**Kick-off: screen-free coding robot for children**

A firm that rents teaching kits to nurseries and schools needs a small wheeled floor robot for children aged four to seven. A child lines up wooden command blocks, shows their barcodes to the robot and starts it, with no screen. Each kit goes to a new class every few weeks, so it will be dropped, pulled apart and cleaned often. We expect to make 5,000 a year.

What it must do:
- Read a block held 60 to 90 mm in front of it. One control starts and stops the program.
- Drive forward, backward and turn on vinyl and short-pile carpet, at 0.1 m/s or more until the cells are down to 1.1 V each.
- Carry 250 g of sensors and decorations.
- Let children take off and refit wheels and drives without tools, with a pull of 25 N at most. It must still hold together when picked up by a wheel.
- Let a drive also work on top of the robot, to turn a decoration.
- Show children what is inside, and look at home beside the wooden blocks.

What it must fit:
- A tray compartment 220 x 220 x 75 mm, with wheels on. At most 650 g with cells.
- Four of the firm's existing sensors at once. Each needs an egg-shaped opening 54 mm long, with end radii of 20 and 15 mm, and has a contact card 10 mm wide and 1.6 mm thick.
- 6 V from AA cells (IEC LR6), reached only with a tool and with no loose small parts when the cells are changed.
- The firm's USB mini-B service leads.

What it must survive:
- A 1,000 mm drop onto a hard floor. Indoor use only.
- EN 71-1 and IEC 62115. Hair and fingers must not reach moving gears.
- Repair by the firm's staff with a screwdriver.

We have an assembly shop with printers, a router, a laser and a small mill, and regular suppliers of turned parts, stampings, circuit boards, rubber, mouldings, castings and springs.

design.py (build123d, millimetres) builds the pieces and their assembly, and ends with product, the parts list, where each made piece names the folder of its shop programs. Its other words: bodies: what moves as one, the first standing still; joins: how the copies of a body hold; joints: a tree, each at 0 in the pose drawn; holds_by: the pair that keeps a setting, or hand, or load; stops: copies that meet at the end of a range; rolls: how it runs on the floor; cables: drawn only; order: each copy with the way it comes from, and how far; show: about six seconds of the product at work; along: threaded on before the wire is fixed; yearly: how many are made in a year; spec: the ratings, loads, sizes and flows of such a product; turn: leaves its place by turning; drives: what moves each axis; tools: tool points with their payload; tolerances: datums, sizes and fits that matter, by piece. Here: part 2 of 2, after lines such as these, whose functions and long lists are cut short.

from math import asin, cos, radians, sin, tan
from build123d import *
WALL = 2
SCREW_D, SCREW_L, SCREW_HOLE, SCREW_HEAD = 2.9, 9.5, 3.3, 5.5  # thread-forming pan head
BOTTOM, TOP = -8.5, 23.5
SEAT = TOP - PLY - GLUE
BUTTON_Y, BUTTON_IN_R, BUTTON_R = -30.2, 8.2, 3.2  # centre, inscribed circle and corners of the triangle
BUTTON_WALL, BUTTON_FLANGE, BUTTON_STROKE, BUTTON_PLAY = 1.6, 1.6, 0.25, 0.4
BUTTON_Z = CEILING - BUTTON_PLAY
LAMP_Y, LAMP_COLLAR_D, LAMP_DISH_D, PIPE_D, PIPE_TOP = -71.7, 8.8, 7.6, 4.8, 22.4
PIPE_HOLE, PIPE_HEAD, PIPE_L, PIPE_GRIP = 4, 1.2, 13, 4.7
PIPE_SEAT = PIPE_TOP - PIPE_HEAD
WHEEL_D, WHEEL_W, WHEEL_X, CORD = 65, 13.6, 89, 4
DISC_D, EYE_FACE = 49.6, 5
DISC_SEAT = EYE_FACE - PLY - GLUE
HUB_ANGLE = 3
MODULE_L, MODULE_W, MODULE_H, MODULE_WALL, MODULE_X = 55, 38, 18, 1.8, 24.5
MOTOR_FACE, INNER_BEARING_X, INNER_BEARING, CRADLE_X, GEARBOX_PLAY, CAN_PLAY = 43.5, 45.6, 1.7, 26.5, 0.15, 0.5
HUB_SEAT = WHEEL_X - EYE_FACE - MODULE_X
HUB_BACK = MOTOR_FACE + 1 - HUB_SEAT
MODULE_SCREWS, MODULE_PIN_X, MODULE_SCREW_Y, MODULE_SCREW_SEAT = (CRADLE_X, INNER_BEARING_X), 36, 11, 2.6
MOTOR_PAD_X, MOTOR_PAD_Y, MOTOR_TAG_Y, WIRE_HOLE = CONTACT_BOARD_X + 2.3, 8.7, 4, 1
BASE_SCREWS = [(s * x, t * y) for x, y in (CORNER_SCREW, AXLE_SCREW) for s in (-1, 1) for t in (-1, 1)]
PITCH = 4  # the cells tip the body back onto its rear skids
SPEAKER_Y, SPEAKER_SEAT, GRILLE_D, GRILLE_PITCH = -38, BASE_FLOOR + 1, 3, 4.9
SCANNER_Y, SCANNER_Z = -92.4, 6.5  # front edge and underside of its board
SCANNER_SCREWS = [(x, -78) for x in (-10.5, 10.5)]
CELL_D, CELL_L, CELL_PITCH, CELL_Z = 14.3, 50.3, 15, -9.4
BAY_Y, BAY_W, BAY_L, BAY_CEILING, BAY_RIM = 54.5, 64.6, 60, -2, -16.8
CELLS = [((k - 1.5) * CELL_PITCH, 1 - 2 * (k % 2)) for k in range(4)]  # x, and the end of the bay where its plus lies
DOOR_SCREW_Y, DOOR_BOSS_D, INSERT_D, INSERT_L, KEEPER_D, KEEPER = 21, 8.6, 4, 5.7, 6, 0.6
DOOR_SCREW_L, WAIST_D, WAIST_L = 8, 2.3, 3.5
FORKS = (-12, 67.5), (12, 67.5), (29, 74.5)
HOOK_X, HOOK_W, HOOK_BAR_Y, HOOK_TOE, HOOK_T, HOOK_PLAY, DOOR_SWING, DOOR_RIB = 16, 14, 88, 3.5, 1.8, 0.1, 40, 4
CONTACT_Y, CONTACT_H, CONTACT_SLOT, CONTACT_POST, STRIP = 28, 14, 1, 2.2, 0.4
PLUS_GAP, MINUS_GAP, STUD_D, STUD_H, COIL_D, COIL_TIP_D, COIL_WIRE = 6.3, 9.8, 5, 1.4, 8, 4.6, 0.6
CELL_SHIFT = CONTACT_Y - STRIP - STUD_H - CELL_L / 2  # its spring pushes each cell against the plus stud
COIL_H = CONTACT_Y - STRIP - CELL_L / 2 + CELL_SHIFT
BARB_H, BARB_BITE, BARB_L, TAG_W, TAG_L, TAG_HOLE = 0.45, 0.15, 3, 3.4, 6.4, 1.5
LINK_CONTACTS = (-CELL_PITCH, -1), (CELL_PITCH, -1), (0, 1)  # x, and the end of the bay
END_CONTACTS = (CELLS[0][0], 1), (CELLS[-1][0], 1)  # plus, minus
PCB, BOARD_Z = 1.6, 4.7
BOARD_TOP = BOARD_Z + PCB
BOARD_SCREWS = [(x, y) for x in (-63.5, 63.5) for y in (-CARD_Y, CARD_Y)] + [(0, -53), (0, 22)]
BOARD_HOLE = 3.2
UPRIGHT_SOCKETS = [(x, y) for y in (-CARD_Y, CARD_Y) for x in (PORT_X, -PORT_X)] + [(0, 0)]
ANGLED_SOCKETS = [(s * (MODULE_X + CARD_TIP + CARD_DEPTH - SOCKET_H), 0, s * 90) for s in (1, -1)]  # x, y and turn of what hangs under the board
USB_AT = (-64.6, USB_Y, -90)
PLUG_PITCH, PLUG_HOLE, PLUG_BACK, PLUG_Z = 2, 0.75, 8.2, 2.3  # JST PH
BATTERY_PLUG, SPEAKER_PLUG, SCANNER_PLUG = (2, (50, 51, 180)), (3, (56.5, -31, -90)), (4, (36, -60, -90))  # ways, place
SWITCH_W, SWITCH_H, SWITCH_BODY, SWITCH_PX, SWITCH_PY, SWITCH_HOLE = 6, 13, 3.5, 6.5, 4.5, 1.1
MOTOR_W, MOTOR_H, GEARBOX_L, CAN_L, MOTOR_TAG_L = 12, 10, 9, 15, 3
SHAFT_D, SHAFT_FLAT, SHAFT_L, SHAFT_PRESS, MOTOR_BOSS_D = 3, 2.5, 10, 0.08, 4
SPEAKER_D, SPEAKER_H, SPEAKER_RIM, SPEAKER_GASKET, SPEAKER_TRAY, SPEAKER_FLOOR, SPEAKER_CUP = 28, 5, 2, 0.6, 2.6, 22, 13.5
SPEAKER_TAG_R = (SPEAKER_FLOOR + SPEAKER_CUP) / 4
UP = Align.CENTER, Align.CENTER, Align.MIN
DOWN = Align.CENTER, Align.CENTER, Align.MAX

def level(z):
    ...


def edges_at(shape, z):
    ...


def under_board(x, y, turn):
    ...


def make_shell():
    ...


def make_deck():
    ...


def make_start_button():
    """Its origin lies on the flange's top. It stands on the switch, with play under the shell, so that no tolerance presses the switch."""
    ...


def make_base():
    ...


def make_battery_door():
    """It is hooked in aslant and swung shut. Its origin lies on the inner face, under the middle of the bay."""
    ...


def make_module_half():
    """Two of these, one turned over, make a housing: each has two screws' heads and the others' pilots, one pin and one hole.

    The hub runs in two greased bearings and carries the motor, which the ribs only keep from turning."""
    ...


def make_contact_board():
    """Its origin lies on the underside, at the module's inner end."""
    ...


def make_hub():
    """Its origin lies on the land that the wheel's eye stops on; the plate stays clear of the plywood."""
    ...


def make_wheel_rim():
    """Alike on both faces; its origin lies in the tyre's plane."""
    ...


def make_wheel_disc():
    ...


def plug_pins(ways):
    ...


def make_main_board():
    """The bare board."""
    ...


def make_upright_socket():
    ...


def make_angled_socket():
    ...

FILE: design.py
def make_usb_socket():
    with BuildPart() as socket:  # USB mini-B receptacle
        with BuildSketch(Plane.XZ.offset(5.9)):
            Polygon((-3.3, 0), (3.3, 0), (3.3, 1), (3.85, 1.8), (3.85, 3.9), (-3.85, 3.9), (-3.85, 1.8), (-3.3, 1), align=None)
        extrude(amount=-9.25)
        with BuildSketch(Plane.XZ.offset(5.9)):
            Polygon((-2.9, 0.4), (2.9, 0.4), (2.9, 1.1), (3.45, 1.9), (3.45, 3.5), (-3.45, 3.5), (-3.45, 1.9), (-2.9, 1.1), align=None)
            with Locations((0, 2.4)):
                Rectangle(5, 1, mode=Mode.SUBTRACT)
        extrude(amount=-6, mode=Mode.SUBTRACT)
        with GridLocations(8, 5.5, 2, 2):
            Box(2, 1.8, 0.3, align=UP)
        with GridLocations(4.4, 0, 2, 1):
            Cylinder(0.4, 1, align=DOWN)
    return socket.part


def lead_socket(ways):
    """A side-entry JST PH socket, its mouth toward -y."""
    width = (ways - 1) * PLUG_PITCH + 3.9
    with BuildPart() as socket:
        with Locations((0, 1.35)):
            Box(width, 7.6, 4.8, align=(Align.CENTER, Align.MAX, Align.MIN))
        with Locations((0, -1.4, PLUG_Z)):
            Box(width - 1.1, 5, 3.4, align=(Align.CENTER, Align.MAX, Align.CENTER), mode=Mode.SUBTRACT)
            Box(1.2, 5, 3, align=(Align.CENTER, Align.MAX, Align.MIN), mode=Mode.SUBTRACT)
        with Locations(*plug_pins(ways)):
            Box(0.5, 0.5, PCB + 1.6, align=DOWN)
    return socket.part


def lead_plug(ways):
    width = (ways - 1) * PLUG_PITCH + 3.8
    with BuildPart() as plug:
        with Locations((0, -1.4, PLUG_Z)):
            Box(width - 1.1, PLUG_BACK - 1.4, 3.3, align=(Align.CENTER, Align.MAX, Align.CENTER))
            Box(1.1, PLUG_BACK - 1.4, 2.3, align=(Align.CENTER, Align.MAX, Align.MIN))  # key
        with Locations((0, -PLUG_BACK, PLUG_Z)):
            Box(width, 1, 4.2, align=(Align.CENTER, Align.MIN, Align.CENTER))
    return plug.part


def make_battery_socket():
    return lead_socket(BATTERY_PLUG[0])


def make_battery_plug():
    return lead_plug(BATTERY_PLUG[0])


def make_speaker_socket():
    return lead_socket(SPEAKER_PLUG[0])


def make_speaker_plug():
    return lead_plug(SPEAKER_PLUG[0])


def make_scanner_socket():
    return lead_socket(SCANNER_PLUG[0])


def make_scanner_plug():
    return lead_plug(SCANNER_PLUG[0])


def make_switch_body():
    with BuildPart() as body:
        Box(SWITCH_W, SWITCH_W, SWITCH_BODY, align=UP)
        with Locations((0, 0, SWITCH_BODY)):
            Cylinder(1.85, 0.8 + BUTTON_STROKE, align=DOWN, mode=Mode.SUBTRACT)
        with Locations((0, 0, 1.3)):
            with GridLocations(SWITCH_PX, SWITCH_PY, 2, 2):
                Box(0.3, 0.7, 4.8, align=DOWN)
            with GridLocations(0, SWITCH_PY, 1, 2):
                Box(SWITCH_PX, 0.7, 0.3, align=DOWN)
    return body.part


def make_switch_plunger():
    with BuildPart() as plunger:
        with Locations((0, 0, SWITCH_H)):
            Cylinder(1.75, SWITCH_H - SWITCH_BODY + 0.8, align=DOWN)
        chamfer(edges_at(plunger, SWITCH_H), 0.15)
    return plunger.part


def make_light_pipe():
    """Its origin lies under its head. Four ribs are crushed in the hole, and drawn as fitted."""
    with BuildPart() as pipe:
        Cylinder(PIPE_D / 2, PIPE_HEAD, align=UP)
        chamfer(edges_at(pipe, PIPE_HEAD), 0.3)
        Cylinder(PIPE_HOLE / 2 - 0.1, PIPE_L, align=DOWN)
        with BuildSketch():
            Circle(PIPE_HOLE / 2 + 0.04)
            with PolarLocations(PIPE_HOLE / 2, 4):
                Rectangle(0.6, 1.8, mode=Mode.SUBTRACT)
        extrude(amount=-PIPE_GRIP)
    return pipe.part


def battery_contact(*poles):
    """A barbed plate with a stud for each plus pole and a conical spring for each minus; alone, a pole has a solder tag toward +x.

    The spring is 7.5 long when free and gives 1.5 N a mm: 6 N as drawn, 4.4 N on the shortest cell."""
    half = (len(poles) * CELL_PITCH - CONTACT_POST) / 2 + BARB_BITE - BARB_H
    with BuildPart() as contact:
        with BuildSketch():
            RectangleRounded(CONTACT_H, 2 * half, 0.8)
            with PolarLocations(half, 2, 90):
                Trapezoid(BARB_L, BARB_H, 20, rotation=-90, align=(Align.CENTER, Align.MIN))
            if len(poles) == 1:
                RectangleRounded(CONTACT_H / 2 + TAG_L, TAG_W, 0.6, align=(Align.MIN, Align.CENTER))
                with Locations((CONTACT_H / 2 + TAG_L - 2, 0)):
                    Circle(TAG_HOLE / 2, mode=Mode.SUBTRACT)
        extrude(amount=STRIP)
        for k, pole in enumerate(poles):
            with Locations((0, (k - (len(poles) - 1) / 2) * CELL_PITCH, STRIP)):
                if pole == "+":
                    Cone(STUD_D / 2, STUD_D / 2 - 1, STUD_H, align=UP)
                else:
                    Cone(COIL_D / 2, COIL_TIP_D / 2, COIL_H, align=UP)
                    Cone(COIL_D / 2 - COIL_WIRE, COIL_TIP_D / 2 - COIL_WIRE, COIL_H, align=UP, mode=Mode.SUBTRACT)
    return contact.part


def make_link_contact():
    return battery_contact("-", "+")


def make_plus_contact():
    return battery_contact("+")


def make_minus_contact():
    return battery_contact("-")


def make_scanner_board():
    """Its origin lies on the underside, in the middle of the front edge."""
    with BuildPart() as board:
        Box(29, 17.6, PCB, align=(Align.CENTER, Align.MIN, Align.MIN))
        with Locations(*[(x, y - SCANNER_Y) for x, y in SCANNER_SCREWS]):
            Cylinder(BOARD_HOLE / 2, PCB, align=UP, mode=Mode.SUBTRACT)
    return board.part


def make_scanner_engine():
    with BuildPart() as engine:
        with Locations((0, 1.2)):
            Box(25, 9.5, 8, align=(Align.CENTER, Align.MIN, Align.MAX))
        with Locations((-5.6, 1.2)):  # hood of the red lamp
            Box(9, 2.5, 8, align=(Align.CENTER, Align.MIN, Align.MAX), mode=Mode.SUBTRACT)
        with BuildSketch(Plane.XZ.offset(-1.2)):
            with Locations((6, -4)):
                Circle(2.5)
        extrude(amount=-2.5, mode=Mode.SUBTRACT)
    return engine.part


def make_scanner_lens():
    with BuildPart() as lens:
        Cylinder(2.5, 2.2, align=UP)
        fillet(edges_at(lens, 2.2), 1.5)
    return lens.part


def make_gear_motor():
    end = -GEARBOX_L - CAN_L
    with BuildPart() as motor:
        Box(MOTOR_W, MOTOR_H, 1.5, align=DOWN)  # plates and posts of the gearbox
        with Locations((0, 0, 1 - GEARBOX_L)):
            Box(MOTOR_W, MOTOR_H, 1, align=DOWN)
        with Locations(*[(s * (MOTOR_W / 2 - 1.1), s * (1.1 - MOTOR_H / 2), -0.5) for s in (-1, 1)]):
            Cylinder(1, GEARBOX_L - 1, align=DOWN)
        with Locations((-1.8, -1.8, 0.8 - GEARBOX_L)):
            Cylinder(2.9, 3.2, align=UP)  # a middle gear
        Cylinder(MOTOR_BOSS_D / 2, 0.8, align=UP)
        Cylinder(SHAFT_D / 2 + 0.03, 4, mode=Mode.SUBTRACT)
        with BuildSketch(level(-GEARBOX_L)):
            Circle(MOTOR_W / 2)
            Rectangle(MOTOR_W + 1, MOTOR_H, mode=Mode.INTERSECT)
        extrude(amount=-CAN_L)
        with Locations((0, 0, end)):
            Cylinder(2.5, 1, align=DOWN)  # rear bearing and terminals
            with GridLocations(2 * MOTOR_TAG_Y, 0, 2, 1):
                Box(0.4, 1.8, MOTOR_TAG_L, align=DOWN)
    return motor.part


def make_motor_shaft():
    with BuildPart() as shaft:
        with Locations((0, 0, -4.5)):
            Cylinder(SHAFT_D / 2, SHAFT_L + 4.5, align=UP)
        with Locations((0, SHAFT_FLAT - SHAFT_D / 2, 1)):
            Box(SHAFT_D, SHAFT_D, SHAFT_L, align=(Align.CENTER, Align.MIN, Align.MIN), mode=Mode.SUBTRACT)
        with BuildSketch(level(-4.5)):  # the last gear
            Circle(3.3)
            with PolarLocations(3.5, 22):
                Rectangle(0.9, 0.5)
        extrude(amount=2.8)
    return shaft.part


def make_speaker_basket():
    a, b, g = SPEAKER_D / 2 - SPEAKER_RIM - 0.8, SPEAKER_FLOOR / 2, -SPEAKER_GASKET
    with BuildPart() as basket:
        with BuildSketch(Plane.XZ):
            Polygon((0, -SPEAKER_H), (SPEAKER_CUP / 2, -SPEAKER_H), (SPEAKER_CUP / 2, -SPEAKER_TRAY - 0.5), (b + 0.4, -SPEAKER_TRAY - 0.5), (a + 0.5, g - 0.5),
                    (SPEAKER_D / 2, g - 0.5), (SPEAKER_D / 2, g), (a, g), (b, -SPEAKER_TRAY), (0, -SPEAKER_TRAY), align=None)
        revolve(axis=Axis.Z)
        with PolarLocations(SPEAKER_TAG_R, 6):
            Cylinder(1.1, 2 * SPEAKER_H, mode=Mode.SUBTRACT)
        with Locations((0, -SPEAKER_TAG_R, -SPEAKER_TRAY - 0.5)):  # terminal board
            Box(5, 3.6, 0.8, align=DOWN)
    return basket.part


def make_speaker_cone():
    a, g, c, low = SPEAKER_D / 2 - SPEAKER_RIM, -SPEAKER_GASKET, 5, 0.6 - SPEAKER_TRAY
    with BuildPart() as cone:
        with BuildSketch(Plane.XZ):  # cone and dome
            Polygon((0, low + 1), (c, low), (a - 1.5, g), (a, g), (a, g + 0.25), (a - 1.5, g + 0.25), (c, low + 0.25), (0, low + 1.25), align=None)
        revolve(axis=Axis.Z)
    return cone.part


def make_speaker_gasket():
    with BuildPart() as gasket:
        Cylinder(SPEAKER_D / 2, SPEAKER_GASKET, align=DOWN)
        Cylinder(SPEAKER_D / 2 - SPEAKER_RIM, SPEAKER_GASKET, align=DOWN, mode=Mode.SUBTRACT)
    return gasket.part


def make_cell():
    with BuildPart() as cell:
        Cylinder(CELL_D / 2, CELL_L - 1.2, align=UP)
        chamfer(cell.edges().filter_by(GeomType.CIRCLE), 0.45)
        Cylinder(2.55, CELL_L, align=UP)
    return cell.part


def make_tyre():
    """As it sits: stretched by 7.5 per cent, which keeps it from slipping on the rim."""
    with BuildPart() as tyre:
        Torus((WHEEL_D - CORD) / 2, CORD / 2)
    return tyre.part


def pan_screw(d, length, head_d, tip_d, tip_l):
    with BuildPart() as screw:
        Cylinder(head_d / 2, 2.4, align=UP)
        fillet(edges_at(screw, 2.4), 1.2)
        for turn in (0, 90):  # cross recess
            with Locations(Location((0, 0, 2.4), (0, 0, turn))):
                Box(3, 0.7, 1.4, align=DOWN, mode=Mode.SUBTRACT)
        Cylinder(d / 2, length - tip_l, align=DOWN)
        with Locations((0, 0, -length)):
            Cone(tip_d / 2, d / 2, tip_l, align=UP)
    return screw.part


def make_screw():
    return pan_screw(SCREW_D, SCREW_L, SCREW_HEAD, 0.6, 2.3)


def make_door_screw():
    """Its keeper rides on the waist, so that the screw stays in the door and lifts it as it is undone."""
    blank = pan_screw(3, DOOR_SCREW_L, 5.6, 2.3, 0.4)
    with BuildPart() as screw:
        add(blank)
        Cylinder(2, WAIST_L, align=DOWN, mode=Mode.SUBTRACT)
        Cylinder(WAIST_D / 2, WAIST_L, align=DOWN)
    return screw.part


def make_screw_keeper():
    """An E-clip, open toward +y."""
    with BuildPart() as keeper:
        with BuildSketch():
            Circle(KEEPER_D / 2)
            Circle(WAIST_D / 2, mode=Mode.SUBTRACT)
            Rectangle(0.84 * WAIST_D, KEEPER_D, align=(Align.CENTER, Align.MIN), mode=Mode.SUBTRACT)
        extrude(amount=KEEPER)
    return keeper.part


def make_insert():
    with BuildPart() as insert:
        Cylinder(INSERT_D / 2, INSERT_L, align=DOWN)
        Cylinder(1.5, INSERT_L, align=DOWN, mode=Mode.SUBTRACT)
    return insert.part


# Places

BODY = Location((0, 0, WHEEL_D / 2), (-PITCH, 0, 0))
OVER = Rot(180, 0, 0)
MODULES = [BODY * Rot(0, 0, turn) * Pos(MODULE_X, 0, 0) for turn in (0, 180)]  # left, right
HUBS = [m * Plane((HUB_SEAT, 0, 0), x_dir=(0, 0, -1), z_dir=(1, 0, 0)).location * Rot(0, 0, -HUB_ANGLE) for m in MODULES]
WHEELS = [h * Pos(0, 0, EYE_FACE) for h in HUBS]
SPEAKER = BODY * Location((0, SPEAKER_Y, SPEAKER_SEAT), (0, 0, 90)) * Rot(0, 180, 0)
SCANNER = BODY * Pos(0, SCANNER_Y, SCANNER_Z)


def contact_place(x, end, up=1):
    return BODY * Plane((x, BAY_Y + end * CONTACT_Y, BAY_CEILING - CONTACT_H / 2), x_dir=(0, 0, up), z_dir=(0, -end, 0)).location


if __name__ == "__main__":
    half, screw, disc, lens, cell = make_module_half(), make_screw(), make_wheel_disc(), make_scanner_lens(), make_cell()
    link, upright, angled = make_link_contact(), make_upright_socket(), make_angled_socket()
    motor, shaft, contact_board, hub, rim, tyre = make_gear_motor(), make_motor_shaft(), make_contact_board(), make_hub(), make_wheel_rim(), make_tyre()
    assembly = Compound(children=[
        BODY * make_shell(),  # Shell-1
        BODY * Pos(0, 0, SEAT) * make_deck(),  # Deck-1
        BODY * Pos(0, BUTTON_Y, BUTTON_Z) * make_start_button(),  # Start button-1
        BODY * Pos(0, LAMP_Y, PIPE_SEAT) * make_light_pipe(),  # Light pipe-1
        BODY * Pos(0, 0, BOARD_Z) * make_main_board(),  # Main board-1
        *[BODY * Pos(x, y, BOARD_TOP) * upright for x, y in UPRIGHT_SOCKETS],  # Upright socket
        *[BODY * under_board(*place) * angled for place in ANGLED_SOCKETS],  # Angled socket
        BODY * under_board(*USB_AT) * make_usb_socket(),  # USB socket-1
        BODY * under_board(*BATTERY_PLUG[1]) * make_battery_socket(),  # Battery socket-1
        BODY * under_board(*BATTERY_PLUG[1]) * make_battery_plug(),  # Battery plug-1
        BODY * under_board(*SPEAKER_PLUG[1]) * make_speaker_socket(),  # Speaker socket-1
        BODY * under_board(*SPEAKER_PLUG[1]) * make_speaker_plug(),  # Speaker plug-1
        BODY * under_board(*SCANNER_PLUG[1]) * make_scanner_socket(),  # Scanner socket-1
        BODY * under_board(*SCANNER_PLUG[1]) * make_scanner_plug(),  # Scanner plug-1
        BODY * Pos(0, BUTTON_Y, BOARD_TOP) * make_switch_body(),  # Switch body-1
        BODY * Pos(0, BUTTON_Y, BOARD_TOP) * make_switch_plunger(),  # Switch plunger-1
        *[BODY * Pos(x, y, BOARD_Z) * OVER * screw for x, y in BOARD_SCREWS],  # Screw
        BODY * make_base(),  # Base-1
        *[BODY * Pos(x, y, BOARD_TOP - WALL) * OVER * screw for x, y in BASE_SCREWS],  # Screw
        SCANNER * make_scanner_board(),  # Scanner board-1
        SCANNER * make_scanner_engine(),  # Scanner engine-1
        *[SCANNER * Location((x, 3.7, -4), (90, 0, 0)) * lens for x in (-5.6, 6)],  # Scanner lens
        *[BODY * Pos(x, y, SCANNER_Z + PCB) * screw for x, y in SCANNER_SCREWS],  # Screw
        SPEAKER * make_speaker_basket(),  # Speaker basket-1
        SPEAKER * make_speaker_cone(),  # Speaker cone-1
        SPEAKER * make_speaker_gasket(),  # Speaker gasket-1
        *[contact_place(x, end, -end) * link for x, end in LINK_CONTACTS],  # Link contact
        contact_place(*END_CONTACTS[0]) * make_plus_contact(),  # Plus contact-1
        contact_place(*END_CONTACTS[1]) * make_minus_contact(),  # Minus contact-1
        *[BODY * Location((x, BAY_Y, CELL_Z), (-90 * plus, 0, 0)) * Pos(0, 0, CELL_SHIFT - CELL_L / 2) * cell for x, plus in CELLS],  # AA cell
        BODY * Pos(0, BAY_Y, BAY_RIM) * make_battery_door(),  # Battery door-1
        BODY * Pos(0, DOOR_SCREW_Y, BAY_RIM + KEEPER) * OVER * make_insert(),  # Door insert-1
        BODY * Pos(0, DOOR_SCREW_Y, BAY_RIM) * make_screw_keeper(),  # Screw keeper-1
        BODY * Pos(0, DOOR_SCREW_Y, BAY_RIM - WALL) * OVER * make_door_screw(),  # Door screw-1
        *[m * turn * half for m in MODULES for turn in (OVER, Location())],  # Module half
        *[m * turn * Pos(x, MODULE_SCREW_Y, MODULE_SCREW_SEAT) * screw for m in MODULES for turn in (OVER, Location()) for x in MODULE_SCREWS],  # Screw
        *[m * Pos(0, 0, -PCB / 2) * contact_board for m in MODULES],  # Contact board
        *[m * Plane.YZ.offset(MOTOR_FACE).location * motor for m in MODULES],  # Gear motor
        *[h * Pos(0, 0, MOTOR_FACE - HUB_SEAT) * shaft for h in HUBS],  # Motor shaft
        *[h * hub for h in HUBS],  # Hub
        *[w * rim for w in WHEELS],  # Wheel rim
        *[w * turn * Pos(0, 0, DISC_SEAT) * disc for w in WHEELS for turn in (OVER, Location())],  # Wheel disc
        *[w * tyre for w in WHEELS],  # Tyre
    ])


def at(place, x=0.0, y=0.0, z=0.0):
    return [round(v, 3) for v in (place * Pos(x, y, z)).position]


def way(place, x=0.0, y=0.0, z=0.0):
    return [round(v, 5) for v in ((place * Pos(x, y, z)).position - place.position).normalized()]


def copies(piece, *numbers):
    return [f"{piece}-{n}" for n in numbers]


def lead(d, colour, *points):
    """A wire through (place, point, direction), fast to the chassis."""
    return {"d": d, "finish": f"{colour} plastic", "through": [["chassis", at(place, *p), way(place, *v)] for place, p, v in points]}


def beside(offset, loop):
    """One wire of a loop, so far to the right of its middle."""
    return [(BODY, (x + offset * sin(radians(a)), y - offset * cos(radians(a)), z), (cos(radians(a)), sin(radians(a)), 0)) for x, y, z, a in loop]


def in_fork(k):
    return BODY, (*FORKS[k], BAY_CEILING + WALL + 1.6), (1, 0, 0)


def plug_end(plug, pin):
    ways, place = plug
    return BODY * under_board(*place), (plug_pins(ways)[pin][0], -PLUG_BACK, PLUG_Z), (0, 1, 0)


def put(names, direction, travel):
    return {"put": names, "from": direction, "travel": travel}


def module_steps(n):
    """Module n, its hub and its wheel are each built aside, then pushed in from the side."""
    m, w, lower, upper = MODULES[n - 1], WHEELS[n - 1], 2 * n - 1, 2 * n
    return [
        {"group": f"drive {n}", "steps": [{"put": [f"Gear motor-{n}", f"Motor shaft-{n}"]}, put([f"Hub-{n}"], way(m, 1), 15)]},
        {"group": f"module {n}", "steps": [
            {"put": [f"Module half-{lower}"]}, put([f"@drive {n}"], ABOVE, 30), put([f"Contact board-{n}"], ABOVE, 20), put([f"Module half-{upper}"], ABOVE, 30),
            put(copies("Screw", 15 + 2 * upper, 16 + 2 * upper), ABOVE, 20), put(copies("Screw", 15 + 2 * lower, 16 + 2 * lower), BELOW, 20)]},
        put([f"@module {n}"], way(m, 1), 65),
        {"group": f"wheel {n}", "steps": [
            {"put": [f"Wheel rim-{n}"]}, put([f"Wheel disc-{lower}"], way(w, z=-1), 12), put([f"Wheel disc-{upper}"], way(w, z=1), 12), put([f"Tyre-{n}"], way(w, z=1), 15)]},
        put([f"@wheel {n}"], way(m, 1), 20)]


ABOVE, BELOW = way(BODY, z=1), way(BODY, z=-1)
ORANGE, PLYWOOD, CLEAR = "#ff8f2e plastic", "maple", "clear"
N20 = "micro metal gear motor N20, 6 V, 60 rpm"
SWITCH = "tactile switch 6 x 6 x 13, through-hole, 5 N"
SCAN_ENGINE = "barcode scan engine with red LED on its board, 3.3 V 80 mA"
LOUDSPEAKER = "film cone speaker, 28 mm round, 32 ohm, 0.25 W"
CONTACT = {"material": "steel", "finish": "nickel", "flexible": True}
LEAD_PLUGS = {"Battery": BATTERY_PLUG, "Speaker": SPEAKER_PLUG, "Scanner": SCANNER_PLUG}
MOTOR_TAG_X = MOTOR_FACE - GEARBOX_L - CAN_L - MOTOR_TAG_L + 1
TAG_AT = BAY_Y + CONTACT_Y - STRIP / 2, BAY_CEILING + TAG_L - 2
# Slack that lets the base be tilted open while the plugs are put in: x, y, z and heading
BATTERY_LOOP = (42, 72, 1, 0), (50, 72, -0.5, 0), (61, 61, -3.5, -90), (61, 48, -3.5, -90), (48, 35, -3.5, 180), (35.5, 48, -3.5, 90), (35.5, 59.5, 0.5, 90), (42.5, 66.5, 1.5, 0)
SPEAKER_LOOP = (27, -50, -3, 0), (42, -50, -3, 0), (47, -45, -3, 90), (42, -40, -3, 180), (27, -40, -3, 180), (22, -35, -3, 90), (27, -30, -3, 0)
SCANNER_LOOP = (-9, -70, -1, 180), (-30, -70, -3, 180), (-36.5, -63.5, -3, 90), (-30, -57, -3, 0), (8, -57, -3, 0)

product = {
    "name": "KIBO screen-free coding robot toy",
    "yearly": 5000,
    "pieces": {
        "Shell": {"folder": "shell", "material": "ABS", "finish": ORANGE},
        "Deck": {"folder": "deck", "material": "plywood", "finish": PLYWOOD},
        "Start button": {"folder": "start_button", "material": "PC", "finish": "#a39290 plastic"},
        "Base": {"folder": "base", "material": "PC", "finish": CLEAR},
        "Battery door": {"folder": "battery_door", "material": "PC", "finish": CLEAR},
        "Main board": {"folder": "main_board", "material": "FR4", "finish": "green"},
        "Module half": {"folder": "module_half", "material": "PC", "finish": CLEAR},
        "Contact board": {"folder": "contact_board", "material": "FR4", "finish": "green"},
        "Hub": {"folder": "hub", "material": "acetal (POM)", "finish": "#6a4fc2 plastic"},
        "Wheel rim": {"folder": "wheel_rim", "material": "ABS", "finish": ORANGE},
        "Wheel disc": {"folder": "wheel_disc", "material": "plywood", "finish": PLYWOOD},
        "Tyre": {"bought": "ORING 53x4", "material": "rubber NBR", "finish": "black rubber"},
        "Gear motor": {"bought": N20, "material": "steel", "finish": "zinc steel", "grams": 8.5},
        "Motor shaft": {"bought": N20, "material": "steel", "finish": "steel", "grams": 1.5},
        "Upright socket": {"bought": "card edge socket 2 x 3, 2.54 mm pitch, upright, 3 A", "material": "PBT-GF30", "finish": "black plastic", "grams": 1.8},
        "Angled socket": {"bought": "card edge socket 2 x 3, 2.54 mm pitch, right angle, 3 A", "material": "PBT-GF30", "finish": "black plastic", "grams": 1.9},
        "USB socket": {"bought": "USB mini-B socket, surface mount", "material": "steel", "finish": "nickel", "grams": 0.8},
        **{f"{name} {part}": {"bought": f"JST PH {part}, {ways} ways, 2 A", "material": "PA6", "finish": "white plastic", "grams": 0.1 * ways}
           for name, (ways, _) in LEAD_PLUGS.items() for part in ("socket", "plug")},
        "Switch body": {"bought": SWITCH, "material": "PA6", "finish": "black plastic", "grams": 0.25},
        "Switch plunger": {"bought": SWITCH, "material": "acetal (POM)", "finish": "grey plastic", "grams": 0.13},
        "Scanner board": {"bought": SCAN_ENGINE, "material": "FR4", "finish": "#3c4a3e plastic", "grams": 2},
        "Scanner engine": {"bought": SCAN_ENGINE, "material": "PC", "finish": "black plastic", "grams": 3},
        "Scanner lens": {"bought": SCAN_ENGINE, "material": "acrylic", "finish": CLEAR, "grams": 0.05},
        "Speaker basket": {"bought": LOUDSPEAKER, "material": "steel", "finish": "zinc steel", "grams": 5.2},
        "Speaker cone": {"bought": LOUDSPEAKER, "material": "polyester film", "finish": "black", "grams": 0.16},
        "Speaker gasket": {"bought": LOUDSPEAKER, "material": "card", "finish": "grey", "grams": 0.08},
        "Light pipe": {"bought": "press-in light pipe with crush ribs, 4 x 13, head 4.8", "material": "PC", "finish": CLEAR, "grams": 0.2},
        "Link contact": {"bought": "AA battery contact, double, conical spring and stud", "grams": 1.4, **CONTACT},
        "Plus contact": {"bought": "AA battery contact, single, stud and solder tag", "grams": 0.7, **CONTACT},
        "Minus contact": {"bought": "AA battery contact, single, conical spring and solder tag", "grams": 0.8, **CONTACT},
        "AA cell": {"bought": "CELL AA", "grams": 23},
        "Screw": {"bought": "TAPPING 2.9x9.5"},
        "Door screw": {"bought": "captive pan head screw M3 x 8, cross recess, waist 2.3", "material": "steel", "finish": "zinc steel", "grams": 0.75,
                       "threads": [{"male": True, "d": 3, "pitch": 0.5, "from": [0, 0, -WAIST_L], "to": [0, 0, -DOOR_SCREW_L]}]},
        "Screw keeper": {"bought": "DIN6799 2.3"},
        "Door insert": {"bought": "INSERT M3x5.7"},
    },
    "bodies": {
        "chassis": ["Shell-1"],
        **{side: [f"Motor shaft-{n}", f"Hub-{n}", f"Wheel rim-{n}", f"Tyre-{n}", *copies("Wheel disc", 2 * n - 1, 2 * n)] for n, side in ((1, "left wheel"), (2, "right wheel"))},
        "button": ["Start button-1", "Switch plunger-1"],
    },
    # Held by their shape alone: contacts by barbs, tyres by their stretch, the button by the shell.
    "joins": [
        ["Deck-1", "Shell-1", "glue"], ["Speaker gasket-1", "Base-1", "glue"],  # elastic adhesive, here and under the discs
        ["Door insert-1", "Base-1", "press"],  # its knurl is melted in
        ["Light pipe-1", "Shell-1", "press"], *[[f"Hub-{n}", f"Motor shaft-{n}", "press"] for n in (1, 2)],
        *[[name, "Main board-1", "solder"] for name in (*copies("Upright socket", 1, 2, 3, 4, 5), *copies("Angled socket", 1, 2), "USB socket-1", "Switch body-1")],
        *[[f"{name} socket-1", "Main board-1", "solder"] for name in LEAD_PLUGS],
        *[[f"{name} plug-1", f"{name} socket-1", "press"] for name in LEAD_PLUGS],  # the plugs' own friction locks
        ["Scanner engine-1", "Scanner board-1", "glue"], *[[name, "Scanner engine-1", "glue"] for name in copies("Scanner lens", 1, 2)],
        # Detents with a ramp on both sides, which a child pushes on and pulls off: a module with 12 to 18 N, a wheel with about 20 N, so a wheel is its module's handle.
        *[[name, "Base-1", "snap"] for name in copies("Module half", 1, 3)],
        *[[f"Wheel rim-{n}", f"Hub-{n}", "snap"] for n in (1, 2)],
        *[[f"Wheel disc-{k}", f"Wheel rim-{(k + 1) // 2}", "glue"] for k in (1, 2, 3, 4)],
    ],
    # The top socket stands empty; a motor module can be moved there, and its catch holds it with about 12 N.
    "joints": [
        {"name": "left wheel", "type": "hinge", "on": "chassis", "moves": "left wheel", "at": at(HUBS[0]), "axis": [1, 0, 0]},
        {"name": "right wheel", "type": "hinge", "on": "chassis", "moves": "right wheel", "at": at(HUBS[1]), "axis": [1, 0, 0]},
        {"name": "start button", "type": "slide", "on": "chassis", "moves": "button", "at": at(BODY, 0, BUTTON_Y, TOP), "axis": BELOW, "range": [0, BUTTON_STROKE],
         "holds_by": ["Switch body-1", "Switch plunger-1"]},
    ],
    "stops": [{"joint": "start button", "at": BUTTON_STROKE, "between": ["Switch plunger-1", "Switch body-1"]}],  # at 0 the switch retains its own plunger
    # 60 rpm on a 65 mm wheel gives 0.20 m/s unloaded, and about 0.18 m/s on the floor; steps run at 0.12 m/s, which 4.4 V still gives.
    "drives": [{"joint": side, "by": [f"Gear motor-{n}", f"Motor shaft-{n}"], "rated": 0.045, "peak": 0.17, "speed": 360} for n, side in ((1, "left wheel"), (2, "right wheel"))],
    "tolerances": {"Hub": {"features": [{"at": [0, (SHAFT_PRESS - SHAFT_D) / 2, HUB_BACK + SHAFT_L / 2], "size": [-0.02, 0.05]}]}},  # 0.03 to 0.1 tight on the shaft
    "rolls": {"along": [0, -1, 0], "wheels": [["left wheel", "Tyre-1"], ["right wheel", "Tyre-2"]]},
    "tools": [{"on": "Deck-1", "at": at(BODY, 0, 20, TOP), "payload_kg": 0.25}],
    # Battery, 6 V, 1.4 A at most: four AA cells, plus and minus contact, red and black lead, J1, resettable fuse F1, reverse guard Q1.
    # Motor rail, 6 V, 0.4 A a stalled motor, 1.8 A a bridge: U3 to the right socket J6, U4 to the top J7, U5 to the left J5; in a module, contact board and two wires.
    # Its card and these sockets carry each pole on both faces, at opposite edges, so that a module turned over runs the same way.
    # A stall: U1 reads each bridge's shunt and lets that motor coast; failing that, the module's own resettable fuse trips.
    # Steps and turns: U1 reads the cells' voltage, and sets each duty so that voltage less current x 15 ohm, and so the speed, holds; under 4.4 V it warns.
    # Logic rail, 3.3 V, 0.15 A, from U2: controller U1 and lamps. Q3, open in sleep, feeds the scanner (J3, four wires) and through F2 the sensor sockets J8 to J11.
    # Speaker, 40 mA from the motor rail: Q2, J2, two wires. The start button SW1 wakes U1, whose firmware also halts on it; the bridges sleep unless U1 holds them awake.
    "cables": [
        lead(1.3, "black", (BODY, (END_CONTACTS[1][0], *TAG_AT), (0, -1, 0)), in_fork(2), *beside(-0.75, BATTERY_LOOP), plug_end(BATTERY_PLUG, 1)),
        lead(1.3, "red", (BODY, (END_CONTACTS[0][0], *TAG_AT), (0, -1, 0)), in_fork(0), in_fork(1), *beside(0.75, BATTERY_LOOP), plug_end(BATTERY_PLUG, 0)),
        *[lead(1, colour, (SPEAKER, (s * 1.4, -SPEAKER_TAG_R - 1, -SPEAKER_TRAY - 1.8), (0, -1, 0)), *beside(s * 0.6, SPEAKER_LOOP), plug_end(SPEAKER_PLUG, pin))
          for colour, s, pin in (("red", -1, 2), ("black", 1, 0))],
        *[lead(1, colour, (SCANNER, (1.9 - 1.25 * k, 10.7, -5), (0, 1, 0)), *beside(1.9 - 1.25 * k, SCANNER_LOOP), plug_end(SCANNER_PLUG, k))
          for k, colour in enumerate(("red", "black", "yellow", "white"))],
        *[lead(0.8, colour, (m, (MOTOR_PAD_X, s * MOTOR_PAD_Y, PCB / 2), (0, 0, 1)), (m, ((MOTOR_PAD_X + MOTOR_TAG_X) / 2, s * (MOTOR_PAD_Y + MOTOR_TAG_Y) / 2, 4.5), (1, -s, 0)),
               (m, (MOTOR_TAG_X, s * MOTOR_TAG_Y, 0.9), (0, 0, -1))) for m in MODULES for colour, s in (("red", 1), ("black", -1))],
    ],
    "order": [
        {"put": ["Shell-1"]},
        put(["Deck-1", "Light pipe-1"], ABOVE, 20),
        put(["Start button-1"], BELOW, 45),
        {"group": "board", "steps": [
            {"put": ["Main board-1"]},
            put(["USB socket-1", *copies("Angled socket", 1, 2), *[f"{name} socket-1" for name in LEAD_PLUGS]], BELOW, 15),
            put(copies("Upright socket", 1, 2, 3, 4, 5), ABOVE, 15),
            put(["Switch body-1", "Switch plunger-1"], ABOVE, 15)]},
        put(["@board"], BELOW, 40),
        put(copies("Screw", *range(1, 7)), BELOW, 30),
        {"group": "base", "steps": [
            {"put": ["Base-1"]},
            put(["Door insert-1"], BELOW, 12),
            put([*copies("Link contact", 1, 2, 3), "Plus contact-1", "Minus contact-1"], BELOW, 30),
            put(["Speaker basket-1", "Speaker cone-1", "Speaker gasket-1"], ABOVE, 25),
            put(["Scanner board-1", "Scanner engine-1", *copies("Scanner lens", 1, 2)], ABOVE, 25),
            put(copies("Screw", 15, 16), ABOVE, 20)]},
        *[put([f"{name} plug-1"], way(BODY * under_board(*place), y=-1), 8) for name, (_, place) in LEAD_PLUGS.items()],
        put(["@base"], BELOW, 35),
        put(copies("Screw", *range(7, 15)), BELOW, 30),
        put(copies("AA cell", 1, 2, 3, 4), BELOW, 25),
        {"group": "door", "steps": [{"put": ["Battery door-1"]}, put(["Door screw-1"], BELOW, 12), put(["Screw keeper-1"], way(BODY, y=-1), 8)]},
        {**put(["@door"], way(BODY * Rot(DOOR_SWING, 0, 0), y=-1), 15), "turn": {"at": at(BODY, 0, HOOK_BAR_Y, BAY_RIM - HOOK_PLAY), "axis": [1, 0, 0], "angle": DOOR_SWING}},
        *module_steps(1),
        *module_steps(2),
    ],
    "show": [
        {"move": {"start button": BUTTON_STROKE}, "seconds": 0.3},
        {"move": {"start button": 0}, "light": True, "seconds": 0.3},
        {"move": {"roll": 240}, "seconds": 2},  # forward
        *[{"move": {"roll": 240 + shake}, "seconds": 0.35} for shake in (-30, 0, -30, 0)],  # shake
        {"move": {"roll": 0}, "seconds": 2},  # backward
    ],
    "spec": {"grams": 520, "size": [192, 195, 65], "volts": 6, "use": "toy, indoor", "drop_mm": 1000},
}
